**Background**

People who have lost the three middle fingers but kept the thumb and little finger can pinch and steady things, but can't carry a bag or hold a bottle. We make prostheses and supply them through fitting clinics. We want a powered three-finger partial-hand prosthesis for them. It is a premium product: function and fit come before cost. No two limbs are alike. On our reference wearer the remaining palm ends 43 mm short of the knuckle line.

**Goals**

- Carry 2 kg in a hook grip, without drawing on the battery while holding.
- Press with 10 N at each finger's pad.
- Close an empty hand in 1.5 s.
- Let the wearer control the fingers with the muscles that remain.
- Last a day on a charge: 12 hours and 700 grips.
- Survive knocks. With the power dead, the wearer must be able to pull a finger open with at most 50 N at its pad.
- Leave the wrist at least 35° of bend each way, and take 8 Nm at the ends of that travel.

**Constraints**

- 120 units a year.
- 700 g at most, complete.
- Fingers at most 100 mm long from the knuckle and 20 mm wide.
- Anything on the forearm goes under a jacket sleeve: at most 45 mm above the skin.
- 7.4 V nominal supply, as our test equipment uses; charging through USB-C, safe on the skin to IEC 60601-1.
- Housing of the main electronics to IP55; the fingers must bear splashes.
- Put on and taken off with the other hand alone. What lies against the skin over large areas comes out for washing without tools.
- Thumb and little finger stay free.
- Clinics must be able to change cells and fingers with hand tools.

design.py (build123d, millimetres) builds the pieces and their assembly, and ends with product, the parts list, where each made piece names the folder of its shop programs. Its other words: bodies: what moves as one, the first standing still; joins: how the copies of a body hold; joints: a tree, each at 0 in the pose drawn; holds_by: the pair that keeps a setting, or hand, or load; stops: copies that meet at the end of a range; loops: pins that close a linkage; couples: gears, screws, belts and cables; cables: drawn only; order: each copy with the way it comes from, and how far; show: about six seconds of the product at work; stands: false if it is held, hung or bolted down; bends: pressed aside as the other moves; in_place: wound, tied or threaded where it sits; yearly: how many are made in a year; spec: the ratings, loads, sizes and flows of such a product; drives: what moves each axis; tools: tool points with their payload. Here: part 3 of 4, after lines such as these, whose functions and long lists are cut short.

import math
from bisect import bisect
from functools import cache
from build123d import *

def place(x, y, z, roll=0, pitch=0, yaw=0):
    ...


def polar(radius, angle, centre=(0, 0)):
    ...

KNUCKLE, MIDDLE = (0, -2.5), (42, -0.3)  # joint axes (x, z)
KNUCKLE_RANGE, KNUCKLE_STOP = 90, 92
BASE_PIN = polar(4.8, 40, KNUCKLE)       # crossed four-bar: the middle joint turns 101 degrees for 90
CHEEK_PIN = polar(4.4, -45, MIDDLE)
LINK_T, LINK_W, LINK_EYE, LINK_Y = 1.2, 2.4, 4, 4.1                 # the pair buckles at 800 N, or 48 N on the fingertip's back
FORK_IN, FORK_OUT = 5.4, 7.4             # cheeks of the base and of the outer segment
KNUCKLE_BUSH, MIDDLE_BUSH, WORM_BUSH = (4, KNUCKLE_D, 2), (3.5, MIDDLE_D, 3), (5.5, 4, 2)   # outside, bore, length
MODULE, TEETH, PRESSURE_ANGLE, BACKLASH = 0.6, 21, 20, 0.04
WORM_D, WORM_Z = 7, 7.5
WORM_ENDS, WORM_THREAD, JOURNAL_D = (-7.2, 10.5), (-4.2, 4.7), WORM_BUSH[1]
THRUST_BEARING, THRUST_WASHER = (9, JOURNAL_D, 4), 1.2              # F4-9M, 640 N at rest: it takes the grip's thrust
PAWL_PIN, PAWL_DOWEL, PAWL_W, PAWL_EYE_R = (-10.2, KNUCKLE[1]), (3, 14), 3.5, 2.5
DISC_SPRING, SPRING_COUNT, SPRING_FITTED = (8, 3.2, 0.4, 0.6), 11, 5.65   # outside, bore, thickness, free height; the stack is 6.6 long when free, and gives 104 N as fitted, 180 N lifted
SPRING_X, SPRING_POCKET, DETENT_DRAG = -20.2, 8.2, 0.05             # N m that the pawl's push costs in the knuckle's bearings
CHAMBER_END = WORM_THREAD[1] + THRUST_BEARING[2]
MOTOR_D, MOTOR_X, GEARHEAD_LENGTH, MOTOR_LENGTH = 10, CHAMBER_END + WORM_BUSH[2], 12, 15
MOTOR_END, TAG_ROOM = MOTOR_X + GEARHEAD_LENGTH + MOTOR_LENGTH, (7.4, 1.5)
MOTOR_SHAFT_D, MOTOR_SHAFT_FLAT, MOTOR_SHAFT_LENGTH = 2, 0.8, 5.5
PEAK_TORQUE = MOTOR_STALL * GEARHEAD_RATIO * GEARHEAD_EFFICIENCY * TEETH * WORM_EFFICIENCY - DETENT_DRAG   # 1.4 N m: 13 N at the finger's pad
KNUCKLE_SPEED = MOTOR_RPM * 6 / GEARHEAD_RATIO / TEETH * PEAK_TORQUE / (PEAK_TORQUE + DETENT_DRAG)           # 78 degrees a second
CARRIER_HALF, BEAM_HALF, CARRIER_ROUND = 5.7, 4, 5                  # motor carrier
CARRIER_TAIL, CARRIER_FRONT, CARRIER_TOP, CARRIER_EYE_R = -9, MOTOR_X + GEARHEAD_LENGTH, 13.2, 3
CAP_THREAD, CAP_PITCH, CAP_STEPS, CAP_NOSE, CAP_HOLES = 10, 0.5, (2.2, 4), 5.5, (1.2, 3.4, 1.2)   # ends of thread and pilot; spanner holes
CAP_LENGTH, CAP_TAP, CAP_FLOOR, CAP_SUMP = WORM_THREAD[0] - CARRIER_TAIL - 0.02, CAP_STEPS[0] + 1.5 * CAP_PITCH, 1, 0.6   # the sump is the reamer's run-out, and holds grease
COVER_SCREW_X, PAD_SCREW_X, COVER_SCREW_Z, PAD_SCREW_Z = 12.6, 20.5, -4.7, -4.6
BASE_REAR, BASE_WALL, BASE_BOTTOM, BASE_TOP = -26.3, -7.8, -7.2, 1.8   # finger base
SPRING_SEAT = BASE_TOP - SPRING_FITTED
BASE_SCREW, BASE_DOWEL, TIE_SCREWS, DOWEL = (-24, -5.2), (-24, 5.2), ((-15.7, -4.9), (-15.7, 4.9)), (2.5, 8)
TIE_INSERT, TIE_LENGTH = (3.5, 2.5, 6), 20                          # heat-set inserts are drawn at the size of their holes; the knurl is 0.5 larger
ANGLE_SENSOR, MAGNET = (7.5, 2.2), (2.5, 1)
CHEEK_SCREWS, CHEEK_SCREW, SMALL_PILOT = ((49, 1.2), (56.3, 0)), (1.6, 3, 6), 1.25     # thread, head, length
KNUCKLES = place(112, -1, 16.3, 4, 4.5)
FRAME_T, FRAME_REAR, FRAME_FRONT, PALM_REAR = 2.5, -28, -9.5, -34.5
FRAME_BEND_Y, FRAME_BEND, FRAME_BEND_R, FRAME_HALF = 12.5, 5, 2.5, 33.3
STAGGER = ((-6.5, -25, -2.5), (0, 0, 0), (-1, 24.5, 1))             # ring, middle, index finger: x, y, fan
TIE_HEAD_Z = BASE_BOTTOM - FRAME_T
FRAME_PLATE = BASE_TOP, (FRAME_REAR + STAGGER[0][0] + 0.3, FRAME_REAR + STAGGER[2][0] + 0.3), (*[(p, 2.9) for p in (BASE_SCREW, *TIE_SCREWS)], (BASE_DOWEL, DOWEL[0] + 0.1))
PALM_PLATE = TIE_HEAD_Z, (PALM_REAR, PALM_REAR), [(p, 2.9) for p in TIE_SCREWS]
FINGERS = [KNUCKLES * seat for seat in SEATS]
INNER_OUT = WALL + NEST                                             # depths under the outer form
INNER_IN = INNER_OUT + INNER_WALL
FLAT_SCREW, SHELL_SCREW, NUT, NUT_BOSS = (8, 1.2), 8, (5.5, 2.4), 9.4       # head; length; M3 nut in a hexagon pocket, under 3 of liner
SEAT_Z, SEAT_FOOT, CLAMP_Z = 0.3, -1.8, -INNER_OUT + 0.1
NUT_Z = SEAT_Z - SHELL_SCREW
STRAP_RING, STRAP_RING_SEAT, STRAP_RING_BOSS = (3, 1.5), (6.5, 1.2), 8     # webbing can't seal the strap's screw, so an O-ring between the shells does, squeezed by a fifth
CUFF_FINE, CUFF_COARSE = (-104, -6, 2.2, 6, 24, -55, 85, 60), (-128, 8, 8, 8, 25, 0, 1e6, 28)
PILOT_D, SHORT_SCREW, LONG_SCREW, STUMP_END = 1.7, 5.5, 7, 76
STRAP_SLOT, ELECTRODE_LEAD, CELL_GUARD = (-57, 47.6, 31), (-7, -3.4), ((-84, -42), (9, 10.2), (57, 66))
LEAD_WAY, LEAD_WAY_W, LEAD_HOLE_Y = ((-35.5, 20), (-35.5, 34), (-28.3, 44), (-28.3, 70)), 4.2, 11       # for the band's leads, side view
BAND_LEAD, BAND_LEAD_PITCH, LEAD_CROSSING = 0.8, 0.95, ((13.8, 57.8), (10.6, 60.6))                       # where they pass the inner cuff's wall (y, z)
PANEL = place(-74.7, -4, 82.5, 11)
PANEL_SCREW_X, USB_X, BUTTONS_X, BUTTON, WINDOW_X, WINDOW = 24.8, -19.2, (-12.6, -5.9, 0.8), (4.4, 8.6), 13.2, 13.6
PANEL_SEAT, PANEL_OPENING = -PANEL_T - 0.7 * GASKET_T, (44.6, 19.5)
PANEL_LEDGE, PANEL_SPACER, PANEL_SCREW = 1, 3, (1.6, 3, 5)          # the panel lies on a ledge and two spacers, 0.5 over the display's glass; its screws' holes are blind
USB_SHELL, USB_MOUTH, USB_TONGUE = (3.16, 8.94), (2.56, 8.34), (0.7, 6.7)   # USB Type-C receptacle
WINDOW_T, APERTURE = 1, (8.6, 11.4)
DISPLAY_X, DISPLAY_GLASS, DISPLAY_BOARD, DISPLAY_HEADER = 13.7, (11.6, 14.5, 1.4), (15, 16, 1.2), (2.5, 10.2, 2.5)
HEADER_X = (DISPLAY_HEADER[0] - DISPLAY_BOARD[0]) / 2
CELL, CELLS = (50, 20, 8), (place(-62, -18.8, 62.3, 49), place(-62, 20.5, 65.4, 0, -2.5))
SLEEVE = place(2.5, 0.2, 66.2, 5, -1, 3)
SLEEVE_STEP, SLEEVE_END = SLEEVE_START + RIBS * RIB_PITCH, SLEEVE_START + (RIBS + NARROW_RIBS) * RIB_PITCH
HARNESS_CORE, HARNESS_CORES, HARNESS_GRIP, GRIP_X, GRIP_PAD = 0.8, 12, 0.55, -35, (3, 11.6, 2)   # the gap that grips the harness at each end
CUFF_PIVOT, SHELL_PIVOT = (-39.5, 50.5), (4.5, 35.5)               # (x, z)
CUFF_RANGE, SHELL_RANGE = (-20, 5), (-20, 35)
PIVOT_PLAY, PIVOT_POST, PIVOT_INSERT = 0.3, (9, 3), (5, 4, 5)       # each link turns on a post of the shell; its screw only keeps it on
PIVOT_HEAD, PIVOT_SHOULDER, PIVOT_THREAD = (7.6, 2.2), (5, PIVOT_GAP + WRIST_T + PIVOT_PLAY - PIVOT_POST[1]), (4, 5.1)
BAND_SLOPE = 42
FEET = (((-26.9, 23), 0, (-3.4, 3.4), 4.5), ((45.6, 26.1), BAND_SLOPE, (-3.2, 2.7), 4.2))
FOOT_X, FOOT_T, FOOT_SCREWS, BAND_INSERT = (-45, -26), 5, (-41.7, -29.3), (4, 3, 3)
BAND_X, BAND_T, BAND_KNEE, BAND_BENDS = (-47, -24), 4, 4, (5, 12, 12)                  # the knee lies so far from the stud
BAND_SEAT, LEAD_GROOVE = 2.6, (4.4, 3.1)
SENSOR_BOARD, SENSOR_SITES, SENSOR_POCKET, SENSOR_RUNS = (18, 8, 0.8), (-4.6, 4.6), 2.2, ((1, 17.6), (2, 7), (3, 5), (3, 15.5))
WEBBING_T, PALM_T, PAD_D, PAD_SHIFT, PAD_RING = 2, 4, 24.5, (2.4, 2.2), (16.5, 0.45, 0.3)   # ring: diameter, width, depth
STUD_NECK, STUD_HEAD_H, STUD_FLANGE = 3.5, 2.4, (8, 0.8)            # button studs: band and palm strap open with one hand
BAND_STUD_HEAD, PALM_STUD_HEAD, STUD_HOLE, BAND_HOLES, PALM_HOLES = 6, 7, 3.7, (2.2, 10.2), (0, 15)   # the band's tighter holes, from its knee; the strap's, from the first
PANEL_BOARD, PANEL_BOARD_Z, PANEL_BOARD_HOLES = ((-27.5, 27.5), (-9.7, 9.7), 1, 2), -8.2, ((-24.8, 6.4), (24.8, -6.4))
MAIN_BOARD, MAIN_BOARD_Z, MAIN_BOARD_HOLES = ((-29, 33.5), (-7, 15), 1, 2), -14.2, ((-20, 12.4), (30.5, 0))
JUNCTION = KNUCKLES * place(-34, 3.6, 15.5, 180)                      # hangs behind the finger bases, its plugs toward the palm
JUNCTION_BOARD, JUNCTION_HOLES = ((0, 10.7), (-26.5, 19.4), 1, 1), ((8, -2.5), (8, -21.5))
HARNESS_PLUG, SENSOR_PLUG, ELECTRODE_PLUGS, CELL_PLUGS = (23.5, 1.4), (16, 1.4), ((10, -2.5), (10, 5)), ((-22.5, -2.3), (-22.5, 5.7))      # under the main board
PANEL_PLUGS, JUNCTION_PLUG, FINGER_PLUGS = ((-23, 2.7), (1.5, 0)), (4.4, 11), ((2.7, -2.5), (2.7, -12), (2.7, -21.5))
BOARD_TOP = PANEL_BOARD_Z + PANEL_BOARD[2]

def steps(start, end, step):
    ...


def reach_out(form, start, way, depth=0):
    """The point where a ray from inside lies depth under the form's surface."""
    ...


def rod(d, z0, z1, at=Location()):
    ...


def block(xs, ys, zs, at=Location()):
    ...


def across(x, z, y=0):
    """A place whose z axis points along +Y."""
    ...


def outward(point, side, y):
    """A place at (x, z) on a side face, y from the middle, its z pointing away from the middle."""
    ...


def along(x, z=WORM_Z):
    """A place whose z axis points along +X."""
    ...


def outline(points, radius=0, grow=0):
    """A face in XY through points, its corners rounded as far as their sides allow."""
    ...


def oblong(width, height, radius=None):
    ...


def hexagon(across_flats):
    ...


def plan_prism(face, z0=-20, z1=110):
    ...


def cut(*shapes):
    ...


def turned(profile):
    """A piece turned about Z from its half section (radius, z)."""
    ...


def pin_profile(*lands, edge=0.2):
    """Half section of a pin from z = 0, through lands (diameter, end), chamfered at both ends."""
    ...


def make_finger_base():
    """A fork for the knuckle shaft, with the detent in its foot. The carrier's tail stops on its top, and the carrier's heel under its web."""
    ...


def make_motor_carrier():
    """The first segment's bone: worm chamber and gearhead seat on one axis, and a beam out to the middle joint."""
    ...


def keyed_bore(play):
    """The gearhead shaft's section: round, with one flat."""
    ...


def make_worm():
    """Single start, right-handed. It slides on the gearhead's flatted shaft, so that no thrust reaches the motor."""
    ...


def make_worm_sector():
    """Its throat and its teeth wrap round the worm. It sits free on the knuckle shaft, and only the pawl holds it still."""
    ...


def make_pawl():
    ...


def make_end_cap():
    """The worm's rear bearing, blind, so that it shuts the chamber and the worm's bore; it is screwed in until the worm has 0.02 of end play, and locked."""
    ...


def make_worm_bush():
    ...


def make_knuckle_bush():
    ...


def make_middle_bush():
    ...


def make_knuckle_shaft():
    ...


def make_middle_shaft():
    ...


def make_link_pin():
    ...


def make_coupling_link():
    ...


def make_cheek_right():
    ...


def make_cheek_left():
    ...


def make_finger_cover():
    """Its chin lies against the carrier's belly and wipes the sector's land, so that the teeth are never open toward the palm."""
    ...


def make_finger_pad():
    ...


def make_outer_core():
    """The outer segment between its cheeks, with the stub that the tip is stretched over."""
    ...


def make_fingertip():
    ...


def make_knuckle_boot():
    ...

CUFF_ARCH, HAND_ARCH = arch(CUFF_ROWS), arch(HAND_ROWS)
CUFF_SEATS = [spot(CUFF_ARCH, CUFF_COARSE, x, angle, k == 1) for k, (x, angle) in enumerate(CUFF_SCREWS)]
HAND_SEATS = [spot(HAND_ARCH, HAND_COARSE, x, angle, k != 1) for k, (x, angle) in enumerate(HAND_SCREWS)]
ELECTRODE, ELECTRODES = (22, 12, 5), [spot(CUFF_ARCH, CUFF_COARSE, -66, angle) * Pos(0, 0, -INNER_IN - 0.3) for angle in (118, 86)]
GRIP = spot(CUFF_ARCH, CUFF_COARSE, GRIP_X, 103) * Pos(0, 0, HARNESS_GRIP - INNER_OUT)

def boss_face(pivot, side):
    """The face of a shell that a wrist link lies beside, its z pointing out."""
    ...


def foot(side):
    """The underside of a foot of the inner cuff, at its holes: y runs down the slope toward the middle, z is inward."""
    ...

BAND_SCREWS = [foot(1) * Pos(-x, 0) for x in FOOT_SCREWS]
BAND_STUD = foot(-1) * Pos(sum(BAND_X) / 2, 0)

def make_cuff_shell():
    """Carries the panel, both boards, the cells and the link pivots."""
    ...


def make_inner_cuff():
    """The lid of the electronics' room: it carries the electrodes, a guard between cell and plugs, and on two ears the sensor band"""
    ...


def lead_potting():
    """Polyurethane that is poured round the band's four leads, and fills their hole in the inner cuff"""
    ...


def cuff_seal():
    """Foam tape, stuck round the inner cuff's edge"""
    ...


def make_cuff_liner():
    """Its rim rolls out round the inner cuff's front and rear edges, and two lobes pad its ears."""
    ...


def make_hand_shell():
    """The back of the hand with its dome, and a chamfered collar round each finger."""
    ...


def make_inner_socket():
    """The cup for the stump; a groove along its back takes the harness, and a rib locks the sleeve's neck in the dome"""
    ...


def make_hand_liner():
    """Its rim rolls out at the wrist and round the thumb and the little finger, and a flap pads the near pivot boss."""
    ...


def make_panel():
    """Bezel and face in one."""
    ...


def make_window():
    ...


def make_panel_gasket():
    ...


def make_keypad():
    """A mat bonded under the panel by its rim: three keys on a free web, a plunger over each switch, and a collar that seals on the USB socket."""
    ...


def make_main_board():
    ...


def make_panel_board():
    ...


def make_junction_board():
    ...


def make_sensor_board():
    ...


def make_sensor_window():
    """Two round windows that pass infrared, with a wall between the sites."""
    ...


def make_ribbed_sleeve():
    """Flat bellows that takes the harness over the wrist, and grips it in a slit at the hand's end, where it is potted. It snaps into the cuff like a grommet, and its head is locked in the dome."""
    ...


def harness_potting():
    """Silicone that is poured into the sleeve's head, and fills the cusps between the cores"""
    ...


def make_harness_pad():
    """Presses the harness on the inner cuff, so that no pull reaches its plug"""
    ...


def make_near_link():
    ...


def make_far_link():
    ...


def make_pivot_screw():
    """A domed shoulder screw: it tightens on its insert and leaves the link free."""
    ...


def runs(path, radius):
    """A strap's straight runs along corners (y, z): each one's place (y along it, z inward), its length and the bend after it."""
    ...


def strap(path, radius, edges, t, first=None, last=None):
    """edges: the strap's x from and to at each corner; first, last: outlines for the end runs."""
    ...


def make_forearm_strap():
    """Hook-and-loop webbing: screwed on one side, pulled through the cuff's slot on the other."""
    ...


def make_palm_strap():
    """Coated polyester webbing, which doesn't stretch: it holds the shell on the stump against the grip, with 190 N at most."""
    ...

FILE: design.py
def band_path():
    """From the tail over the knee, down to the lowest run, and up to the far foot."""
    tail, knee, end = [(foot(side) * Pos(0, along_foot, -BAND_T / 2)).position for side, along_foot in ((-1, -FEET[0][3]), (-1, BAND_KNEE), (1, -FEET[1][3]))]
    lowest = lambda p, side: (p.Y - side * (p.Z - BAND_T / 2) / math.tan(math.radians(BAND_SLOPE)), BAND_T / 2)
    return (tail.Y, tail.Z), (knee.Y, knee.Z), lowest(knee, -1), lowest(end, 1), (end.Y, end.Z)


BAND_PATH = band_path()
BAND_RUNS = runs(BAND_PATH, BAND_BENDS)
SENSORS = [BAND_RUNS[run][0] * Pos(sum(BAND_X) / 2, s, BAND_T / 2 - SENSOR_POCKET) for run, s in SENSOR_RUNS]


def make_sensor_band():
    """Holds the optical sensors against the tendons under the wrist: screwed to one ear of the cuff, buttoned on the other. Their leads are potted in a groove beneath them."""
    middle, (w, deep) = sum(BAND_X) / 2, LEAD_GROOVE
    with BuildPart() as part:
        add(strap(BAND_PATH, BAND_BENDS, [BAND_X] * len(BAND_PATH), BAND_T))
        cut(*[plan_prism(oblong(*SENSOR_BOARD[:2], 2), 0, 4).moved(at) for at in SENSORS])
        for (at, length, turn, r), ends in zip(BAND_RUNS[1:], ((SENSOR_RUNS[0][1] - 2, 0), (0, 0), (0, -3))):
            cut(block((middle - w / 2, middle + w / 2), (ends[0], length + ends[1]), (BAND_T / 2 - deep, 3), at))
            if turn:
                section = Face(Wire.make_polygon([(middle + a * w / 2, length, z) for a, z in ((-1, BAND_T / 2 - deep), (1, BAND_T / 2 - deep), (1, 3), (-1, 3))]))
                cut(Solid.revolve(section, turn, Axis((0, length, r), (1, 0, 0))).moved(at))
        cut(*[tool for at in BAND_SCREWS for tool in (rod(2.4, -5, 1, at), rod(4.8, -5, -BAND_SEAT, at))], *[rod(STUD_HOLE, -5, 3, at) for at in (BAND_STUD, *[BAND_RUNS[1][0] * Pos(middle, s) for s in BAND_HOLES])])
    return part.part


# ================================================================ finger frame
def fold_line(underside):
    """Where a plate with its underside at that height starts to fold, so that its wings lie flat on the finger bases."""
    return FRAME_BEND_Y + (underside - BASE_TOP) * math.tan(math.radians(FRAME_BEND / 2))


def plate_blank(underside, rear, sites):
    """A cross plate before its wings are folded: outline and holes (centre, diameter)."""
    (near, _, _), _, (far, _, _) = STAGGER
    shift = 2 * (fold_line(underside) - FRAME_BEND_Y)
    y, half = FRAME_BEND_Y + 3, FRAME_HALF + shift
    edge = ((rear[0], -half), (FRAME_FRONT + near - 0.5, -half), (FRAME_FRONT + near - 0.3, -y), (FRAME_FRONT + near - 0.3, 6.5 - y), (FRAME_FRONT - 0.2, 7.5 - y), (FRAME_FRONT - 0.2, y - 7), (FRAME_FRONT + far - 0.2, y - 6),
            (FRAME_FRONT + far - 0.4, half - 0.6), (rear[1], half - 0.6), *([(rear[1], 0), (rear[0], 7 - y)] if rear[0] != rear[1] else []))
    holes = [((place(x, y + side * shift, 0, yaw=fan) * Pos(*p)).position, d) for side, (x, y, fan) in zip((-1, 0, 1), STAGGER) for p, d in sites]
    return edge, [((p.X, p.Y), d) for p, d in holes]


def cross_plate(underside, rear, sites):
    edge, holes = plate_blank(underside, rear, sites)
    with BuildSketch() as blank:
        add(outline(edge, 1))
        for centre, d in holes:
            with Locations(centre):
                Circle(d / 2, mode=Mode.SUBTRACT)
    flat, y = plan_prism(blank.sketch, underside, underside + FRAME_T), fold_line(underside)
    with BuildPart() as part:
        add(flat & block((-50, 0), (-y, y), (-12, 9)))
        for side in (-1, 1):
            wing = flat & block((-50, 0), sorted((side * y, side * 50)), (-12, 9))
            root, hinge = wing.faces().sort_by(Axis.Y)[0 if side > 0 else -1], Axis((0, side * y, underside - FRAME_BEND_R), (-side, 0, 0))
            add([Solid.revolve(root, FRAME_BEND, hinge), wing.rotate(hinge, FRAME_BEND)])
    return part.part


def make_finger_frame():
    """One cross bar over the three finger bases, arched by two shallow folds."""
    return cross_plate(*FRAME_PLATE)


def make_palm_plate():
    """Ties the bases together from below and closes the palm."""
    return cross_plate(*PALM_PLATE)


# ================================================================ bought parts
def screw(d, length, head, socket=0, point=0.2):
    """head: its half section from the shank outward and up to the axis."""
    with BuildPart() as part:
        add(turned([(0, -length), (d / 2 - point, -length), (d / 2, point - length), *head]))
        top = head[-1][1]
        with BuildSketch(Plane.XY.offset(top)):
            RegularPolygon(socket / 2, 6, major_radius=False)
        extrude(amount=-0.6 * socket, mode=Mode.SUBTRACT)
    return part.part


def flat_screw(length):
    d, h = FLAT_SCREW
    return screw(3, length, [(1.5, 0), (d / 2, 0), (d / 2, h - 0.6), (d / 2 - 0.8, h), (0, h)], 2, 0.35)


def button_screw(length):
    return screw(2.5, length, [(1.25, 0), (2.35, 0), (2.35, 0.2), (2.1, 0.65), (1.6, 1.1), (0.95, 1.4), (0, 1.4)], 1.5, 0.3)

def sunk_screw(d, head, length, socket):
    return screw(d, length, [(d / 2, (d - head) / 2), (head / 2, 0), (0, 0)], socket)


def tapping_screw(length):
    return screw(2.2, length, [(1.1, 0), (2.1, 0), (2.1, 1), (1.4, 1.8), (0, 1.8)], 1.5, 0.3)


def button_stud(d, length, grip, flange=0):
    high, r, top = STUD_HEAD_H, STUD_NECK / 2, flange + grip + 0.2
    foot_ = [(STUD_FLANGE[0] / 2, 0), (STUD_FLANGE[0] / 2, flange), (r, flange)] if flange else [(r, 0)]
    return screw(3, length, [(1.5, 0), *foot_, (r, top), (d / 2 - 0.3, top), (d / 2, top + 0.3), (d / 2, top + 1), (d / 2 - 0.5, top + 1.9), (d / 2 - 1.2, top + high), (0, top + high)], 2, 0.35)


def nut():
    return plan_prism(Rot(0, 0, 30) * hexagon(NUT[0]), 0, NUT[1]) - rod(3, -1, 4)


def ring(outside, bore, z0, z1):
    return turned([(bore / 2, z0), (outside / 2, z0), (outside / 2, z1), (bore / 2, z1)])


def o_ring(bore, cord):
    return Solid.make_torus((bore + cord) / 2, cord / 2)


def dowel(d, length):
    return turned(pin_profile((d, length), edge=d / 10))


def spring_stack():
    """Disc springs that face each other by turns, at their fitted length; the lowest stands on its inner edge."""
    (outside, bore, t, _), pitch = DISC_SPRING, SPRING_FITTED / SPRING_COUNT
    inner, outer, cone = [(bore / 2, 0)], [(outside / 2, pitch - t)], pitch - t
    for k in range(1, SPRING_COUNT):
        edge, (rim, apex) = (inner, (bore / 2, outside / 2 - 0.2)) if k % 2 else (outer, (outside / 2, bore / 2 + 0.2))
        edge += [(rim, k * pitch - cone), (apex, k * pitch), (rim, k * pitch + cone)]
    return turned([*outer, (outside / 2, SPRING_FITTED), (bore / 2, SPRING_FITTED - cone), *inner[::-1]])


def thrust_races():
    """The thrust bearing's washer that turns with the worm, and the one in the carrier with the ball cage."""
    outside, bore, length = THRUST_BEARING
    return ring(outside - 0.2, bore, 0, THRUST_WASHER), ring(outside - 0.02, bore + 0.2, THRUST_WASHER, length)


def gearmotor():
    """Planetary gearhead and coreless motor, from the mounting face at z = 0, with two solder tags."""
    r, end = MOTOR_D / 2, GEARHEAD_LENGTH + MOTOR_LENGTH
    with BuildPart() as part:
        add(turned([(MOTOR_SHAFT_D / 2 + 0.02, 0), (r - 0.32, 0), (r - 0.02, 0.3), (r - 0.02, GEARHEAD_LENGTH), (r - 0.3, GEARHEAD_LENGTH), (r - 0.3, GEARHEAD_LENGTH + 0.5), (r - 0.05, GEARHEAD_LENGTH + 0.5),
                    (r - 0.05, end - 0.4), (r - 0.45, end), (0, end), (0, 3), (3.02, 3), (3.02, 2), (MOTOR_SHAFT_D / 2 + 0.02, 2)]))
        add([block((-0.5, 0.5), (y - 0.15, y + 0.15), (end - 0.1, end + 1.2)) for y in (-2.5, 2.5)])
    return part.part


def gearmotor_shaft():
    """The output shaft, on the last stage's planet carrier."""
    with BuildPart() as part:
        add(plan_prism(keyed_bore(0.015), -MOTOR_SHAFT_LENGTH, 0))
        add([rod(MOTOR_SHAFT_D - 0.03, -0.3, 2.5), rod(6, 2.02, 2.98)])
    return part.part


def angle_sensor():
    d, h = ANGLE_SENSOR
    return turned([(MAGNET[0] / 2 + 0.5, 0), (d / 2, 0), (d / 2, h), (0, h), (0, MAGNET[1] + 0.2), (MAGNET[0] / 2 + 0.5, MAGNET[1] + 0.2)])


def usb_socket():
    with BuildPart() as part:
        extrude(oblong(*USB_SHELL), -BOARD_TOP)
        cut(plan_prism(oblong(*USB_MOUTH), 0.8, 9))
        add(plan_prism(oblong(*USB_TONGUE, 0.2), 0, 5.4))
    return part.part


def slab(size, corner, edge=0):
    with BuildPart() as part:
        extrude(oblong(*size[:2], corner), size[2] / 2, both=True)
        if edge:
            fillet(part.edges().filter_by(Plane.XY), edge)
    return part.part


def display_module():
    """Glass and driver on a small board, standing on its four-pin header."""
    header, plate = DISPLAY_HEADER[2], DISPLAY_HEADER[2] + DISPLAY_BOARD[2]
    with BuildPart() as part:
        add(plan_prism(Pos(HEADER_X, 0) * oblong(*DISPLAY_HEADER[:2], 0.3), 0, header))
        add(plan_prism(oblong(*DISPLAY_BOARD[:2], 0.3), header, plate))
        add(plan_prism(Pos(WINDOW_X - DISPLAY_X, 0) * oblong(*DISPLAY_GLASS[:2], 0.3), plate, plate + DISPLAY_GLASS[2]))
    return part.part


def electrode():
    """An amplifier case with three steel contacts toward the skin."""
    with BuildPart() as part:
        add(plan_prism(oblong(*ELECTRODE[:2], 3), 0.6 - ELECTRODE[2], 0))
        add([plan_prism(Pos(x, 0) * oblong(3.6, 9), -ELECTRODE[2], -1) for x in (-7, 0, 7)])
    return part.part


# ================================================================ where the copies go
OVER, IN_MESH = Rot(180, 0, 0), Rot(0, 0, 180)
FRAME_TOP = BASE_TOP + FRAME_T
LINK_TURN = Rot(0, 0, math.degrees(math.atan2(BASE_PIN[1] - CHEEK_PIN[1], CHEEK_PIN[0] - BASE_PIN[0])))
STRAP_SEAT, PAD_SEAT, STUD_SEAT = CUFF_SEATS[1], HAND_SEATS[0], HAND_SEATS[2]
PLAIN_SEATS = [seat for seat in CUFF_SEATS + HAND_SEATS if seat not in (STRAP_SEAT, PAD_SEAT, STUD_SEAT)]
SHORT_SCREWS = [PANEL * Pos(*p, PANEL_BOARD_Z) * OVER for p in PANEL_BOARD_HOLES] + [JUNCTION * Pos(*p, JUNCTION_BOARD[2]) for p in JUNCTION_HOLES]
LONG_SCREWS = [PANEL * Pos(*p, MAIN_BOARD_Z) * OVER for p in MAIN_BOARD_HOLES] + [at * Pos(0, 0, -BAND_SEAT) * OVER for at in BAND_SCREWS]


# on the posts' ends: near and far at the cuff, near and far at the hand
PIVOTS = [boss_face(pivot, side) * Pos(0, 0, PIVOT_POST[1]) for pivot in (CUFF_PIVOT, SHELL_PIVOT) for side in (-1, 1)]

if __name__ == "__main__":
    cuff_shell, inner_cuff, cuff_liner = make_cuff_shell(), make_inner_cuff(), make_cuff_liner()
    hand_shell, inner_socket, hand_liner = make_hand_shell(), make_inner_socket(), make_hand_liner()
    panel, window, panel_gasket, keypad = make_panel(), make_window(), make_panel_gasket(), make_keypad()
    main_board, panel_board, junction_board, sensor_board = make_main_board(), make_panel_board(), make_junction_board(), make_sensor_board()
    near_link, far_link, pivot_screw, harness_pad = make_near_link(), make_far_link(), make_pivot_screw(), make_harness_pad()
    ribbed_sleeve, sensor_band, sensor_window = make_ribbed_sleeve(), make_sensor_band(), make_sensor_window()
    forearm_strap, palm_strap, finger_frame, palm_plate = make_forearm_strap(), make_palm_strap(), make_finger_frame(), make_palm_plate()
    finger_base, motor_carrier, worm, worm_sector = make_finger_base(), make_motor_carrier(), make_worm(), make_worm_sector()
    worm_bush, end_cap, knuckle_bush, middle_bush = make_worm_bush(), make_end_cap(), make_knuckle_bush(), make_middle_bush()
    knuckle_shaft, middle_shaft, link_pin, coupling_link = make_knuckle_shaft(), make_middle_shaft(), make_link_pin(), make_coupling_link()
    cheek_right, cheek_left, pawl, knuckle_boot = make_cheek_right(), make_cheek_left(), make_pawl(), make_knuckle_boot()
    finger_cover, finger_pad, outer_core, fingertip = make_finger_cover(), make_finger_pad(), make_outer_core(), make_fingertip()
    motor, motor_shaft, sensor, magnet = gearmotor(), gearmotor_shaft(), angle_sensor(), dowel(*MAGNET)
    cell, display, socket, pickup = slab(CELL, 2, 1.5), display_module(), usb_socket(), electrode()
    shell_screw, strap_screw, pad_screw = flat_screw(SHELL_SCREW), flat_screw(SHELL_SCREW + WEBBING_T), flat_screw(SHELL_SCREW + PALM_T)
    base_screw, tie_screw, shell_nut, seal = button_screw(6), button_screw(TIE_LENGTH), nut(), cuff_seal()
    palm_stud, band_stud = button_stud(PALM_STUD_HEAD, SHELL_SCREW, PALM_T, STUD_FLANGE[1]), button_stud(BAND_STUD_HEAD, BAND_INSERT[2], BAND_T)
    small_screw, panel_screw, cover_screw = sunk_screw(*CHEEK_SCREW, 0.9), sunk_screw(*PANEL_SCREW, 0.9), sunk_screw(2, 4.5, 5, 1.3)
    short_screw, long_screw, base_dowel = tapping_screw(SHORT_SCREW), tapping_screw(LONG_SCREW), dowel(*DOWEL)
    tie_insert, pivot_insert, band_insert = [ring(outside, bore, -length, 0) for outside, bore, length in (TIE_INSERT, PIVOT_INSERT, BAND_INSERT)]
    shaft_race, housing_race = thrust_races()
    pawl_pin, pawl_spring, strap_ring = dowel(*PAWL_DOWEL), spring_stack(), o_ring(*STRAP_RING)
    sleeve_plug, lead_plug = harness_potting(), lead_potting()

    assembly = Compound(children=[
        Location() * cuff_shell,  # Cuff shell-1
        Location() * inner_cuff,  # Inner cuff-1
        Location() * seal,  # Cuff seal-1
        Location() * lead_plug,  # Lead potting-1
        Location() * cuff_liner,  # Cuff liner-1
        PANEL * panel,  # Panel-1
        PANEL * Pos(WINDOW_X, 0, 0.2 - WINDOW_T) * window,  # Window-1
        PANEL * Pos(DISPLAY_X, 0, BOARD_TOP) * display,  # Display-1
        PANEL * Pos(0, 0, PANEL_SEAT) * panel_gasket,  # Panel gasket-1
        PANEL * keypad,  # Keypad-1
        PANEL * Pos(USB_X, 0, BOARD_TOP) * socket,  # USB socket-1
        PANEL * Pos(0, 0, PANEL_BOARD_Z) * panel_board,  # Panel board-1
        PANEL * Pos(0, 0, MAIN_BOARD_Z) * main_board,  # Main board-1
        *[at * cell for at in CELLS],  # Cell
        *[at * pickup for at in ELECTRODES],  # Electrode
        Location() * forearm_strap,  # Forearm strap-1
        SLEEVE * ribbed_sleeve,  # Ribbed sleeve-1
        SLEEVE * sleeve_plug,  # Harness potting-1
        GRIP * harness_pad,  # Harness pad-1
        Location() * near_link,  # Near link-1
        Location() * far_link,  # Far link-1
        Location() * sensor_band,  # Sensor band-1
        BAND_STUD * OVER * band_insert,  # Band insert-1
        BAND_STUD * OVER * band_stud,  # Band stud-1
        *[at * sensor_board for at in SENSORS],  # Sensor board
        *[at * Pos(0, 0, SENSOR_BOARD[2]) * sensor_window for at in SENSORS],  # Sensor window
        *[at * Pos(0, 0, PIVOT_SHOULDER[1]) * pivot_screw for at in PIVOTS],  # Pivot screw
        *[at * pivot_insert for at in PIVOTS],  # Pivot insert
        Location() * hand_shell,  # Hand shell-1
        Location() * inner_socket,  # Inner socket-1
        Location() * hand_liner,  # Hand liner-1
        JUNCTION * junction_board,  # Junction board-1
        Location() * palm_strap,  # Palm strap-1
        *[seat * place(0, 0, NUT_Z, yaw=30) * shell_nut for seat in CUFF_SEATS + HAND_SEATS],  # Shell nut
        *[seat * Pos(0, 0, SEAT_Z) * shell_screw for seat in PLAIN_SEATS],  # Shell screw
        STRAP_SEAT * Pos(0, 0, SEAT_Z + WEBBING_T) * strap_screw,  # Strap screw-1
        STRAP_SEAT * Pos(0, 0, CLAMP_Z + STRAP_RING_SEAT[1] / 2) * strap_ring,  # Strap ring-1
        PAD_SEAT * Pos(0, 0, SEAT_Z + PALM_T) * pad_screw,  # Pad screw-1
        STUD_SEAT * Pos(0, 0, SEAT_Z) * palm_stud,  # Palm stud-1
        *[at * short_screw for at in SHORT_SCREWS],  # Short screw
        *[at * long_screw for at in LONG_SCREWS],  # Long screw
        *[PANEL * Pos(side * PANEL_SCREW_X, 0, -0.15) * panel_screw for side in (-1, 1)],  # Panel screw
        KNUCKLES * finger_frame,  # Finger frame-1
        KNUCKLES * palm_plate,  # Palm plate-1
        *[f * finger_base for f in FINGERS],  # Finger base
        *[f * Pos(*BASE_SCREW, FRAME_TOP) * base_screw for f in FINGERS],  # Base screw
        *[f * Pos(*BASE_DOWEL, FRAME_TOP - DOWEL[1]) * base_dowel for f in FINGERS],  # Base dowel
        *[f * Pos(*p, TIE_HEAD_Z) * OVER * tie_screw for f in FINGERS for p in TIE_SCREWS],  # Tie screw
        *[f * Pos(*p, FRAME_TOP) * OVER * tie_insert for f in FINGERS for p in TIE_SCREWS],  # Tie insert
        *[f * knuckle_boot for f in FINGERS],  # Knuckle boot
        *[f * pawl for f in FINGERS],  # Pawl
        *[f * across(*PAWL_PIN, -PAWL_DOWEL[1] / 2) * pawl_pin for f in FINGERS],  # Pawl pin
        *[f * Pos(SPRING_X, 0, SPRING_SEAT) * pawl_spring for f in FINGERS],  # Pawl spring
        *[f * outward(KNUCKLE, -1, 0) * worm_sector for f in FINGERS],  # Worm sector
        *[f * outward(KNUCKLE, side, FORK_IN) * knuckle_bush for f in FINGERS for side in (-1, 1)],  # Knuckle bush
        *[f * across(*KNUCKLE, FORK_OUT) * sensor for f in FINGERS],  # Angle sensor
        *[f * motor_carrier for f in FINGERS],  # Motor carrier
        *[f * along(MOTOR_X) * motor for f in FINGERS],  # Gearmotor
        *[f * along(MOTOR_X) * IN_MESH * motor_shaft for f in FINGERS],  # Gearmotor shaft
        *[f * along(0) * IN_MESH * worm for f in FINGERS],  # Worm
        *[f * along(CHAMBER_END) * worm_bush for f in FINGERS],  # Worm bush
        *[f * along(WORM_THREAD[1]) * shaft_race for f in FINGERS],  # Thrust washer
        *[f * along(WORM_THREAD[1]) * housing_race for f in FINGERS],  # Thrust bearing
        *[f * along(CARRIER_TAIL) * end_cap for f in FINGERS],  # End cap
        *[f * across(*KNUCKLE, -FORK_OUT) * knuckle_shaft for f in FINGERS],  # Knuckle shaft
        *[f * across(*KNUCKLE, FORK_OUT) * magnet for f in FINGERS],  # Magnet
        *[f * outward(MIDDLE, side, BEAM_HALF - MIDDLE_BUSH[2]) * middle_bush for f in FINGERS for side in (-1, 1)],  # Middle bush
        *[f * finger_cover for f in FINGERS],  # Finger cover
        *[f * finger_pad for f in FINGERS],  # Finger pad
        *[f * Pos(x, 0, z) * OVER * cover_screw for f in FINGERS for x, z in ((COVER_SCREW_X, COVER_SCREW_Z), (PAD_SCREW_X, PAD_SCREW_Z))],  # Cover screw
        *[f * across(*BASE_PIN, y) * LINK_TURN * coupling_link for f in FINGERS for y in (-LINK_Y - LINK_T, LINK_Y)],  # Coupling link
        *[f * outward(p, side, FORK_OUT) * OVER * link_pin for f in FINGERS for p in (BASE_PIN, CHEEK_PIN) for side in (-1, 1)],  # Link pin
        *[f * across(*MIDDLE, -FORK_OUT) * middle_shaft for f in FINGERS],  # Middle shaft
        *[f * Pos(0, -FORK_OUT) * Rot(90, 0, 0) * cheek_right for f in FINGERS],  # Right cheek
        *[f * across(0, 0, FORK_OUT) * cheek_left for f in FINGERS],  # Left cheek
        *[f * outward(p, side, FORK_OUT) * small_screw for f in FINGERS for side in (-1, 1) for p in CHEEK_SCREWS],  # Cheek screw
        *[f * outer_core for f in FINGERS],  # Outer core
        *[f * fingertip for f in FINGERS],  # Fingertip
    ])


# ================================================================ the product
def at(frame, x=0, y=0, z=0):
    return list((frame * Pos(x, y, z)).position)


def way(frame, x=0, y=0, z=0):
    return list((frame * Pos(x, y, z)).position - frame.position)


def made(name, material, finish, **more):
    return {name: {"folder": name.lower().replace(" ", "_"), "material": material, "finish": finish, **more}}


def put(copies, frame=Location(), side=(0, 0, -1), travel=100, then=None):
    """A step of the order; then: a second move that takes the piece clear."""
    copies = [copies] if isinstance(copies, str) else copies
    if then:
        return {"put": copies, "path": [way(frame, *[c * travel for c in side]), then]}
    return {"put": copies, "from": way(frame, *side), "travel": travel}


def cable(d, finish, *legs):
    """legs: (body, frame, points); the cable heads from each point toward its neighbours."""
    points = [(body, Vector(at(frame, *p))) for body, frame, ps in legs for p in ps]
    ends = [points[0], *points, points[-1]]
    heading = lambda a, p, b: ((p - a).normalized() if (p - a).length else Vector()) + ((b - p).normalized() if (b - p).length else Vector())
    return {"d": d, "finish": finish, "through": [[body, [round(c, 2) for c in p], [round(c, 3) for c in heading(a, p, b).normalized()]] for (_, a), (body, p), (_, b) in zip(ends, points, ends[2:])]}


def bend(centre, radius, start, end):
    return [polar(radius, angle, centre) for angle in steps(start, end, 30)]


def under(form, layout, depth, x, angle):
    """A point so deep under a shell's outer form."""
    return tuple(reach_out(form, (x, *layout[3:5]), (0, *polar(1, angle)), depth))


UP, DOWN, FRONT, REAR, THUMB, LITTLE, CLEAR = (0, 0, 1), (0, 0, -1), (1, 0, 0), (-1, 0, 0), (0, 1, 0), (0, -1, 0), [0, 0, -100]
WORLD, NAMES = Location(), ("ring", "middle", "index")
BLACK, GREY, VIOLET = "#1b1b1d plastic", "#2a2a2c rubber", "#7a6494 rubber"
hand_copies, bodies, joins, joints, loops, couples, drives, tools, finger_groups = [], {}, [], [], [], [], [], [], []

for n, (name, f) in enumerate(zip(NAMES, FINGERS), 1):
    one = lambda *pieces: [f"{piece}-{n}" for piece in pieces]
    some = lambda piece, count: [f"{piece}-{count * (n - 1) + k + 1}" for k in range(count)]
    base, sector, carrier, core = one("Finger base", "Worm sector", "Motor carrier", "Outer core")
    pins, links, cheeks, cheek_screws = some("Link pin", 4), some("Coupling link", 2), one("Right cheek", "Left cheek"), some("Cheek screw", 4)
    first, outer, screw_body, knuckle, axis = f"{name} first segment", f"{name} outer segment", f"{name} worm", f"{name} knuckle", way(f, y=1)
    hand_copies += [base, sector, *one("Base dowel", "Base screw", "Knuckle boot", "Pawl", "Pawl pin", "Pawl spring", "Angle sensor"), *some("Tie screw", 2), *some("Tie insert", 2), *some("Knuckle bush", 2), *pins[:2]]
    bodies[first] = [carrier, *one("Gearmotor", "Worm bush", "Thrust bearing", "End cap", "Knuckle shaft", "Magnet", "Finger cover", "Finger pad"), *some("Middle bush", 2), *some("Cover screw", 2)]
    bodies[screw_body] = one("Worm", "Gearmotor shaft", "Thrust washer")
    bodies[outer] = [core, *cheeks, *one("Fingertip", "Middle shaft"), *pins[2:], *cheek_screws]
    joins += [[piece, base, "press"] for piece in (*one("Base dowel", "Pawl pin"), *some("Knuckle bush", 2), *pins[:2])]
    joins += [[piece, carrier, "press"] for piece in (*one("Worm bush", "Knuckle shaft"), *some("Middle bush", 2))]
    joins += [[pin, plate, "press"] for pin, plate in zip(pins[2:], cheeks)]
    joins += [[*one("Angle sensor"), base, "glue"], [*one("Magnet", "Knuckle shaft"), "glue"], [*one("Knuckle boot"), "Hand shell-1", "glue"]]
    joins += [[*one("Gearmotor"), carrier, "glue"]]               # retaining compound: its stall torque is 0.1 MPa on the seat
    joins += [[*one("End cap"), carrier, "glue"]]                 # screwed in until the worm has 0.02 of end play, and set there with thread locker
    joins += [[*one("Fingertip"), core, "press"]]                 # stretched on, until its bead drops into the neck
    joins += [[insert, "Hand shell-1", "press"] for insert in some("Tie insert", 2)]   # knurled, and melted in with a hot tip
    joints += [{"name": knuckle, "type": "hinge", "on": "hand", "moves": first, "at": at(f, KNUCKLE[0], 0, KNUCKLE[1]), "axis": axis, "range": [0, KNUCKLE_RANGE]},
               {"name": screw_body, "type": "hinge", "on": first, "moves": screw_body, "at": at(f, z=WORM_Z), "axis": way(f, 1)},
               {"name": f"{name} middle joint", "type": "hinge", "on": first, "moves": outer, "at": at(f, MIDDLE[0], 0, MIDDLE[1]), "axis": axis}]
    for side, link, label in zip((-1, 1), links, (f"{name} right link", f"{name} left link")):
        y = side * (LINK_Y + LINK_T / 2)
        bodies[label] = [link]
        joints.append({"name": label, "type": "hinge", "on": "hand", "moves": label, "at": at(f, BASE_PIN[0], y, BASE_PIN[1]), "axis": axis})
        loops.append({"between": [label, outer], "at": at(f, CHEEK_PIN[0], y, CHEEK_PIN[1]), "axis": axis})
    couples.append({"follows": screw_body, "drive": knuckle, "ratio": TEETH, "between": [*one("Worm"), sector]})
    drives.append({"joint": knuckle, "by": one("Gearmotor", "Gearmotor shaft"), "rated": round(PEAK_TORQUE / 3, 2), "peak": round(PEAK_TORQUE, 2), "speed": round(KNUCKLE_SPEED)})
    tools.append({"on": f"Fingertip-{n}", "at": at(f, 70, 0, -5.4), "payload_kg": 0.67})   # 2 kg over three fingers
    finger_groups += [
        {"group": f"{name} base", "steps": [{"put": [base]}, put(one("Base dowel"), f, UP, 12)]},
        {"group": f"{name} tip", "steps": [{"put": [core]}, put(one("Fingertip"), f, FRONT, 45)]},
        *[{"group": f"{name} {label} cheek", "steps": [{"put": [plate]}, put(pin, f, side, 8)]} for label, plate, pin, side in zip(("right", "left"), cheeks, pins[2:], (LITTLE, THUMB))],
        {"group": name, "steps": [
            {"put": [carrier]}, put(one("Worm bush"), f, REAR, 24), *[put(bush, f, side, 10) for bush, side in zip(some("Middle bush", 2), (LITTLE, THUMB))],
            put(one("Gearmotor", "Gearmotor shaft"), f, FRONT, 50), put(one("Thrust bearing", "Thrust washer"), f, REAR, 22),
            put(one("Worm"), f, REAR, 24), put(one("End cap"), f, REAR, 10), put(sector, f, DOWN, 14), put(f"@{name} base", f, DOWN, 16),
            put(one("Knuckle shaft"), f, LITTLE, 20), *[put(bush, f, side, 8) for bush, side in zip(some("Knuckle bush", 2), (LITTLE, THUMB))],
            put(one("Pawl"), f, (-0.15, 0, -1), 12), put(one("Pawl pin"), f, LITTLE, 18), put(one("Pawl spring"), f, UP, 10),
            put(one("Finger cover"), f, FRONT, 50), put(links, f * across(0, 0) * LINK_TURN, FRONT, 50), *[put(pin, f, side, 8) for pin, side in zip(pins, (LITTLE, THUMB))],
            put(one("Magnet"), f, THUMB, 5), put(one("Angle sensor"), f, THUMB, 6), put(one("Finger pad"), f, (1, 0, -0.85), 2.8, way(f, z=-14)), put(some("Cover screw", 2), f, DOWN, 10), put(one("Middle shaft"), f, LITTLE, 20),
            put(f"@{name} tip", f, FRONT, 20), put(f"@{name} right cheek", f, LITTLE, 8), put(f"@{name} left cheek", f, THUMB, 8), put(cheek_screws[:2], f, LITTLE, 10), put(cheek_screws[2:], f, THUMB, 10)]}]

numbered = lambda piece, *numbers: [f"{piece}-{k}" for k in numbers]
pivot_parts = lambda *numbers: [copy for piece in ("Pivot screw", "Pivot insert") for copy in numbered(piece, *numbers)]
nuts = lambda first, seats: [put(f"Shell nut-{first + k}", seat, DOWN, 14, CLEAR) for k, seat in enumerate(seats)]
screwed = lambda seats: [put(f"Shell screw-{PLAIN_SEATS.index(seat) + 1}", seat, UP, 40) for seat in seats if seat in PLAIN_SEATS]
over_floor = lambda copy, drop: {"put": [copy], "path": [way(PANEL, z=-drop), way(PANEL, 4), way(PANEL, z=-100)]}   # a board goes in ahead of the pod's floor
PLUG_Z = MAIN_BOARD_Z - 4.5


def harness_core(k):
    """Gripped in the cuff's nose and in the sleeve's far end; the loop between pays out the 20 mm that the bent wrist takes."""
    pin = k - (HARNESS_CORES - 1) / 2
    lane = lambda *points: [(x, pin * HARNESS_CORE, z) for x, z in points]
    groove = [tuple(reach_out(HAND_ARCH, (x, y + 0.9 * pin, 10), UP, INNER_OUT + 0.5)) for x, y in ((34.5, 2.3), (42, 1.3), (54.5, -3.4), (66, -7.7), (72.5, -9))]
    return cable(HARNESS_CORE, ("red plastic", "black plastic", "grey plastic", "grey plastic")[k % 4],
                 ("cuff", PANEL, [(HARNESS_PLUG[0] + x, HARNESS_PLUG[1] + pin + y, PLUG_Z + z) for x, y, z in ((0, 0, 0), (1.5, -0.2, -2.8), (6, -1, -4.4))]),
                 ("cuff", GRIP, lane((-7, 0.2), (-4, 0), (-1.5, -0.15), *bend((0.9, 2.85), 3, 270, 330))),
                 ("cuff", SLEEVE, lane((-33.8, -2), *bend((-31.1, 4.5), 2.7, 180, 0), *bend((-25.7, -2.7), 2.7, 180, 360), *bend((-20.3, -2.7), 2.7, 150, 90), (-17, 0))),
                 ("hand", SLEEVE, lane((SLEEVE_END - 1, 0), (SLEEVE_END + 1, 0), (SLEEVE_END + 2.6, 0), *bend((SLEEVE_END + 3.5, -2.7), 2.7, 90, 0), (SLEEVE_END + 6.2, -11))), ("hand", WORLD, groove),
                 ("hand", JUNCTION, [(x, JUNCTION_PLUG[1] - pin, z) for x, z in ((-3.6, 0.4), (-0.6, 2.3), (2, 2.5))]))


def sensor_lead(k):
    """From a sensor board along the band's groove, up the inner cuff and through it, and in a slack loop to its plug."""
    (run, start), aside = SENSOR_RUNS[k], (k - 1.5) * BAND_LEAD_PITCH
    x, top, z = sum(BAND_X) / 2 + aside, LEAD_WAY[-1][0] + aside, BAND_T / 2 - LEAD_GROOVE[1] + 0.45
    legs = [("cuff", frame, [(x, s, z) for s in steps(start if r == run else 0, length - 12 * (r == 3), 3)]) for r, (frame, length, _, _) in enumerate(BAND_RUNS) if r >= run]
    wall = [under(CUFF_ARCH, CUFF_COARSE, INNER_IN + 0.8, at_x, a) for at_x, a in ((x, 2), (x + 0.8, 14), (top - 0.8, 28), (top, 38), (top, 48), (top, 60), (top, 72))]
    y, high = 7.3 + 0.85 * (k % 2), 60.9 + 0.9 * (k // 2)
    return cable(BAND_LEAD, "black plastic", *legs, ("cuff", WORLD, [*wall, *[(top, *p) for p in LEAD_CROSSING], (top - 3, 8.6, 62.6), (-37, y, high), (-56, y - 0.4, high), (-76, y - 0.4, high), (-80, y - 0.6, high), (-85, y - 5.4, high), (-80, y - 10.4, high - 1), (-66, 2 * k - 2, 60.2)]),
                 ("cuff", PANEL, [(SENSOR_PLUG[0] - 2.4, SENSOR_PLUG[1] + 2 * k - 3, PLUG_Z - 3.4), (SENSOR_PLUG[0], SENSOR_PLUG[1] + 2 * k - 3, PLUG_Z)]))


def electrode_lead(seat, plug):
    side = math.copysign(1, plug[1])
    loop = [(x, y, -21) for x, y in bend((-11, -2.5 + side * 4.2), 3.7, side * 90, side * 270)]
    return cable(1, "black plastic", ("cuff", seat, [(ELECTRODE_LEAD[0] - back, ELECTRODE_LEAD[1], z) for back, z in ((0, 0), (0, 2), (3.2, 5.2))]),
                 ("cuff", PANEL, [*loop, (plug[0] - 3.4, plug[1], PLUG_Z - 3.2), (*plug, PLUG_Z)]))


def finger_leads(n):
    """A motor's two leads cross the knuckle on its axis, beside the fork, where their length doesn't change; the angle sensor's stays on the hand."""
    f, first, (x, y), z = FINGERS[n], f"{NAMES[n]} first segment", FINGER_PLUGS[n], KNUCKLE[1]
    plug = lambda pin: ("hand", JUNCTION, [(x, y + pin, 5.5), (x, y + pin, 9)])
    across_hand = lambda *points: ("hand", KNUCKLES, points)
    leads = []
    for side, finish in ((-1, "red plastic"), (1, "black plastic")):
        s, tag = side * 0.32, MOTOR_END + 0.75
        way_over = (((-32.6, 3, 1 + s), (-34.3, -6, -1.6 + s), (-34.5, -18, -2.8 + s), (-34.5, -29.4, -3.9 + s)), ((-31, 10, 0.6 + s), (-29.6, -4, -2 + s)), ((-31, 21, 0.6 + s),))[n]
        to_tag = [(tag, -2.6, WORM_Z - 0.5)] if side < 0 else [(tag, -1, WORM_Z - 1.2), (tag, 2.2, WORM_Z - 0.4)]
        leads.append(cable(0.6, finish, plug(1.5 + side / 2), across_hand(*way_over), ("hand", f, [(BASE_REAR + 0.5, -7.9, z + s), (-14, -7.8, z + s), (-5, -7.8, z + s)]),
                           (first, f, [(4.4, -7.8, z + 0.5 + s), (8.4, -6.05, z + 0.9 + s), (11.6 - s, -6, -0.2 + s), (15.6 - s, -6, 3 + s), (22.5, -6, 3.1 + s), (27.5, -3.9 + s, 3), (MOTOR_END - 3.5, -3.7 + s, 2.85), (MOTOR_END - 1.3, -3.7 + s, 3), (tag, -3.2 + s, 4.8), *to_tag])))
    way_over = (((-31.6, 3, -0.6), (-33, -5, -3.4), (-33.2, -12.6, -3.4)), ((-30.6, 12, 0),), ((-31, 26.4, 0), (-30, 30, -3)))[n]
    return [*leads, cable(1, "grey plastic", plug(-1), across_hand(*way_over), ("hand", f, [(BASE_REAR + 1.5, 8.2, z), (-12, 8.1, z), (-ANGLE_SENSOR[0] / 2, 8.4, z)]))]


product = {
    "name": "Powered three-finger partial-hand prosthesis",
    "yearly": 120,
    "pieces": {
        **made("Cuff shell", "PA12", BLACK), **made("Hand shell", "PA12", BLACK), **made("Inner cuff", "PA12", BLACK), **made("Inner socket", "PA12", BLACK),
        **made("Cuff liner", "silicone", VIOLET), **made("Hand liner", "silicone", VIOLET),
        **made("Panel", "PA12", BLACK), **made("Window", "acrylic", "#55565a plastic"), **made("Panel gasket", "foam", "black rubber"), **made("Keypad", "rubber EPDM", "black rubber"),
        **made("Main board", "FR4", "green plastic"), **made("Panel board", "FR4", "green plastic"), **made("Junction board", "FR4", "green plastic"), **made("Sensor board", "FR4", "green plastic"),
        **made("Near link", "PA12", "#2a2a2c plastic"), **made("Far link", "PA12", "#2a2a2c plastic"), **made("Ribbed sleeve", "silicone", "black rubber"), **made("Harness pad", "rubber", "black rubber"),
        **made("Sensor band", "rubber EPDM", "black rubber"), **made("Sensor window", "resin", "black plastic"), **made("Forearm strap", "fabric", "black fabric"), **made("Palm strap", "fabric", GREY),
        **made("Pivot screw", "brass C360", "copper", threads=[{"male": True, "d": PIVOT_THREAD[0], "pitch": 0.7, "from": [0, 0, -PIVOT_SHOULDER[1] - 1.1], "to": [0, 0, -PIVOT_SHOULDER[1] - PIVOT_THREAD[1]]}]),
        **made("Finger frame", "stainless steel 304", "stainless steel"), **made("Palm plate", "stainless steel 304", "stainless steel"), **made("Finger base", "stainless steel 303", "stainless steel"),

        **made("Motor carrier", "aluminium 6061-T6", "black anodised aluminium", threads=[{"male": False, "d": CAP_THREAD, "pitch": CAP_PITCH, "from": [CARRIER_TAIL, 0, WORM_Z], "to": [CARRIER_TAIL + CAP_TAP, 0, WORM_Z]}]),
        **made("End cap", "phosphor bronze", "bronze", threads=[{"male": True, "d": CAP_THREAD, "pitch": CAP_PITCH, "from": [0, 0, 0], "to": [0, 0, CAP_STEPS[0]]}]),
        **made("Worm", "stainless steel 420", "steel"), **made("Worm sector", "phosphor bronze", "bronze"), **made("Pawl", "stainless steel 420", "steel"),
        **made("Worm bush", "phosphor bronze", "bronze"), **made("Knuckle bush", "phosphor bronze", "bronze"), **made("Middle bush", "phosphor bronze", "bronze"),
        **made("Knuckle shaft", "stainless steel 420", "steel"), **made("Middle shaft", "stainless steel 420", "steel"), **made("Link pin", "stainless steel 420", "steel"),
        **made("Coupling link", "stainless spring steel 301", "stainless steel"), **made("Right cheek", "stainless steel 304", "stainless steel"), **made("Left cheek", "stainless steel 304", "stainless steel"),
        **made("Knuckle boot", "rubber EPDM", "black rubber"), **made("Fingertip", "silicone", GREY),
        **made("Finger cover", "PA12", BLACK), **made("Finger pad", "PA12", BLACK), **made("Outer core", "PA12", BLACK),
        "Gearmotor": {"bought": "coreless DC motor 10 mm with planetary gearhead 64:1, 7.4 V, 1 A stall", "finish": "steel", "material": "steel", "grams": 13},
        "Gearmotor shaft": {"bought": "coreless DC motor 10 mm with planetary gearhead 64:1, 7.4 V, 1 A stall", "finish": "steel", "material": "steel", "grams": 0.38},
        "Pawl spring": {"bought": f"stack of {SPRING_COUNT} disc springs DIN 2093 8x3.2x0.4 in series, stainless 1.4310, free length 6.6", "finish": "stainless steel", "material": "stainless steel", "grams": 1.5},
        "Angle sensor": {"bought": "potted magnetic angle sensor 7.5 mm, 3.3 V, analogue output", "finish": "black plastic", "material": "PBT-GF30", "grams": 0.3},
        "Cell": {"bought": "LiPo pouch cell 802050, 3.7 V 800 mAh, with protection circuit and a two-lead thermistor", "finish": "aluminium", "grams": 16},
        "Electrode": {"bought": "EMG electrode with amplifier and current-limited contacts, type BF, 3.3 V 1 mA", "finish": "grey plastic", "material": "ABS", "grams": 4.5},
        "Display": {"bought": "OLED display module 0.49 inch, 64 x 32, SSD1306 with its charge pump parts, four-pin I2C header, 3.3 V", "finish": "black plastic", "material": "glass", "grams": 1.3},
        "Harness potting": {"bought": "silicone potting compound, neutral cure", "finish": "black rubber", "material": "silicone", "grams": 0.05},
        "Lead potting": {"bought": "polyurethane potting compound, soft", "finish": "black rubber", "material": "rubber", "grams": 0.06},
        "Cuff seal": {"bought": "closed-cell EPDM foam tape 3 x 1.5, self-adhesive", "finish": "black rubber", "material": "foam", "grams": 0.3},
        "USB socket": {"bought": "USB Type-C receptacle, vertical, sealed, 5 V 3 A", "finish": "stainless steel", "material": "stainless steel", "grams": 0.8},
        **{name: {"bought": f"low flat-head socket screw M3x{length}, A2{sealed}", "finish": "stainless steel", "material": "stainless steel", "grams": 1, "threads": [{"male": True, "d": 3, "pitch": 0.5, "from": [0, 0, 0], "to": [0, 0, -length]}]}
           for name, length, sealed in (("Shell screw", SHELL_SCREW, ", with a sealing ring under its head"), ("Strap screw", SHELL_SCREW + WEBBING_T, ", with a sealing patch on its thread"), ("Pad screw", SHELL_SCREW + PALM_T, ""))},
        **{name: {"bought": f"button stud, head {head}, M3x{length}, A4", "finish": "stainless steel", "material": "stainless steel", "grams": grams, "threads": [{"male": True, "d": 3, "pitch": 0.5, "from": [0, 0, 0], "to": [0, 0, -length]}]}
           for name, head, length, grams in (("Palm stud", PALM_STUD_HEAD, SHELL_SCREW, 1.6), ("Band stud", BAND_STUD_HEAD, BAND_INSERT[2], 0.8))},
        **{name: {"bought": f"thread-forming countersunk screw for plastics {d}x{length}, {grade}", "finish": finish, "material": "stainless steel", "grams": 0.1, "threads": [{"male": True, "d": d, "pitch": -0.67, "from": [0, 0, -0.8], "to": [0, 0, -length]}]}
           for name, (d, _, length), grade, finish in (("Cheek screw", CHEEK_SCREW, "A2", "stainless steel"), ("Panel screw", PANEL_SCREW, "A2 black, with a sealing coat under its head", "blackened steel"))},
        **{name: {"bought": f"thread-forming pan head screw for plastics 2.2x{length}, A2", "finish": "stainless steel", "material": "stainless steel", "grams": 0.25, "threads": [{"male": True, "d": 2.2, "pitch": -0.98, "from": [0, 0, 0], "to": [0, 0, -length]}]}
           for name, length in (("Short screw", SHORT_SCREW), ("Long screw", LONG_SCREW))},
        **{name: {"bought": "miniature thrust ball bearing F4-9M, 4x9x4, stainless", "finish": "stainless steel", "material": "stainless steel", "grams": grams} for name, grams in (("Thrust washer", 0.4), ("Thrust bearing", 0.7))},
        **{name: {"bought": size} for name, size in {
            "Base screw": "ISO7380 M2.5x6", "Tie screw": f"ISO7380 M2.5x{TIE_LENGTH}", "Cover screw": "ISO10642 M2x5",
            "Base dowel": "ISO2338 2.5x8", "Pawl pin": "ISO2338 3x14", "Strap ring": "ORING 3x1.5", "Tie insert": "INSERT M2.5x6", "Pivot insert": "INSERT M4x5", "Band insert": "INSERT M3x3", "Shell nut": "ISO4032 M3", "Magnet": "MAGNET 2.5x1"}.items()},   # the magnet is magnetised across its diameter
    },
    "bodies": {
        "cuff": ["Cuff shell-1"],
        "wrist": ["Near link-1", "Far link-1"],
        "hand": ["Hand shell-1", "Inner socket-1", "Hand liner-1", "Harness potting-1", "Junction board-1", "Palm strap-1", "Finger frame-1", "Palm plate-1", *pivot_parts(3, 4), *numbered("Shell nut", 9, 10, 11), "Shell screw-8", "Pad screw-1", "Palm stud-1", *numbered("Short screw", 3, 4), *hand_copies],
        **bodies},
    "joins": [
        ["Window-1", "Panel-1", "glue"], ["Keypad-1", "Panel-1", "glue"], ["Harness pad-1", "Cuff shell-1", "glue"], ["USB socket-1", "Panel board-1", "solder"], ["Display-1", "Panel board-1", "solder"],
        ["Panel gasket-1", "Panel-1", "glue"], ["Panel gasket-1", "Cuff shell-1", "glue"],                           # adhesive on both faces: it seals where the two screws don't press
        ["Cuff seal-1", "Inner cuff-1", "glue"], ["Lead potting-1", "Inner cuff-1", "glue"], ["Ribbed sleeve-1", "Cuff shell-1", "snap"], ["Cuff liner-1", "Inner cuff-1", "snap"], ["Hand liner-1", "Inner socket-1", "snap"],
        *[[f"Shell nut-{k}", "Inner cuff-1" if k <= len(CUFF_SEATS) else "Inner socket-1", "glue"] for k in range(1, len(CUFF_SEATS + HAND_SEATS) + 1)],
        *[[copy, "Cuff shell-1", "glue"] for copy in numbered("Cell", 1, 2)],                                        # on stretch-release tape, so that they can be changed
        *[[f"Pivot insert-{k}", "Cuff shell-1" if k < 3 else "Hand shell-1", "press"] for k in (1, 2, 3, 4)], ["Band insert-1", "Inner cuff-1", "press"],   # knurled, and melted in with a hot tip
        *[[copy, "Inner cuff-1", "glue"] for copy in numbered("Electrode", 1, 2)],
        *[[f"{piece}-{k}", "Sensor band-1", "glue"] for piece in ("Sensor board", "Sensor window") for k in (1, 2, 3, 4)], *joins],
    "joints": [
        {"name": "wrist at cuff", "type": "hinge", "on": "cuff", "moves": "wrist", "at": [CUFF_PIVOT[0], 0, CUFF_PIVOT[1]], "axis": [0, 1, 0], "range": list(CUFF_RANGE), "holds_by": "hand"},
        {"name": "wrist at hand", "type": "hinge", "on": "wrist", "moves": "hand", "at": [SHELL_PIVOT[0], 0, SHELL_PIVOT[1]], "axis": [0, 1, 0], "range": list(SHELL_RANGE), "holds_by": "hand"},
        *joints],
    "stops": [{"joint": joint, "at": end, "between": ["Near link-1", shell]} for joint, ends, shell in (("wrist at cuff", CUFF_RANGE, "Cuff shell-1"), ("wrist at hand", SHELL_RANGE, "Hand shell-1")) for end in ends],
    "loops": loops, "couples": couples, "drives": drives, "tools": tools,
    # The sleeve is held in both shells, and stretches or bows between them as the wrist bends; its head, with the potting that sticks in it, goes with the hand
    "bends": [["Ribbed sleeve-1", copy] for copy in ("Hand shell-1", "Inner socket-1", "Hand liner-1", "Harness potting-1")],
    # Rails: USB-C 5 V 0.5 A from a medical charger (IEC 60601-1) to the 2-cell charger; pack 7.4 V (two cells in series, each with protection and a thermistor to ground), 3 A peak behind a 4 A fuse;
    # 3.3 V 0.1 A from the regulator for controller, radio and display. The power key toggles a latch, without the controller, which switches the motors' rail and the sensors' 3.3 V; the charger's plug holds it off.
    # Each motor (1 A stall): its own H-bridge with current sense and a 0.35 A resettable fuse, by the twelve-core harness, the junction board and a red and a black lead. The worms hold the fingers without current.
    # Each angle sensor: an ADC input, by the harness and a grey lead. Electrodes and optical sensors: ADC inputs, by their own leads. Keys, display and radio: panel lead.
    "cables": [
        *[harness_core(k) for k in range(HARNESS_CORES)],
        *[cable(0.7, "grey plastic", ("cuff", PANEL, [(x + ahead, y + pin, z) for (x, y), ahead, z in zip(PANEL_PLUGS, (3, -3), (MAIN_BOARD_Z + 2.5, PANEL_BOARD_Z - 1.5))])) for pin in steps(-4.5, 4.5, 1)],
        *[cable(0.9, finish, ("cuff", cell, [(-CELL[0] / 2, -side * (6 - s), -2.4), (-CELL[0] / 2 - 1.4, -side * (7.4 - s), -2.4 - (side < 0))]), ("cuff", PANEL, [(x + 7.5, y + s, MAIN_BOARD_Z - 2.8), (x + 2, y + s, MAIN_BOARD_Z - 1.2)]))
          for side, cell, (x, y) in zip((-1, 1), CELLS, CELL_PLUGS) for s, finish in ((-1.8, "black plastic"), (-0.6, "white plastic"), (0.6, "white plastic"), (1.8, "red plastic"))],
        *[electrode_lead(seat, plug) for seat, plug in zip(ELECTRODES, ELECTRODE_PLUGS)],
        *[sensor_lead(k) for k in range(4)], *[lead for n in range(3) for lead in finger_leads(n)]],
    # Every screw in metal goes in with medium thread locker.
    "order": [
        *finger_groups,
        {"group": "fingers", "steps": [{"put": ["Finger frame-1"]}, *[step for n, (name, f) in enumerate(zip(NAMES, FINGERS)) for step in (put(f"@{name}", f, DOWN, 30), put(f"Base screw-{n + 1}", f, UP, 20))]]},   # each screw draws its pawl's springs down
        {"group": "hand shell", "steps": [{"put": ["Hand shell-1"]}, put("Pivot insert-3", side=LITTLE, travel=30), put("Pivot insert-4", side=THUMB, travel=30),
                                          *[put(copies, f, DOWN, 45) for n, f in enumerate(FINGERS, 1) for copies in (numbered("Tie insert", 2 * n - 1, 2 * n), f"Knuckle boot-{n}")],
                                          put("Junction board-1", JUNCTION, UP, 45), put(numbered("Short screw", 3, 4), JUNCTION, UP, 45), put("@fingers", KNUCKLES, DOWN, 50)]},
        {"group": "socket", "steps": [{"put": ["Inner socket-1"]}, *nuts(9, HAND_SEATS), put("Hand liner-1")]},
        {"group": "panel", "steps": [{"put": ["Panel-1"]}, put("Window-1", PANEL, UP, 8), put("Keypad-1", PANEL, DOWN, 10)]},
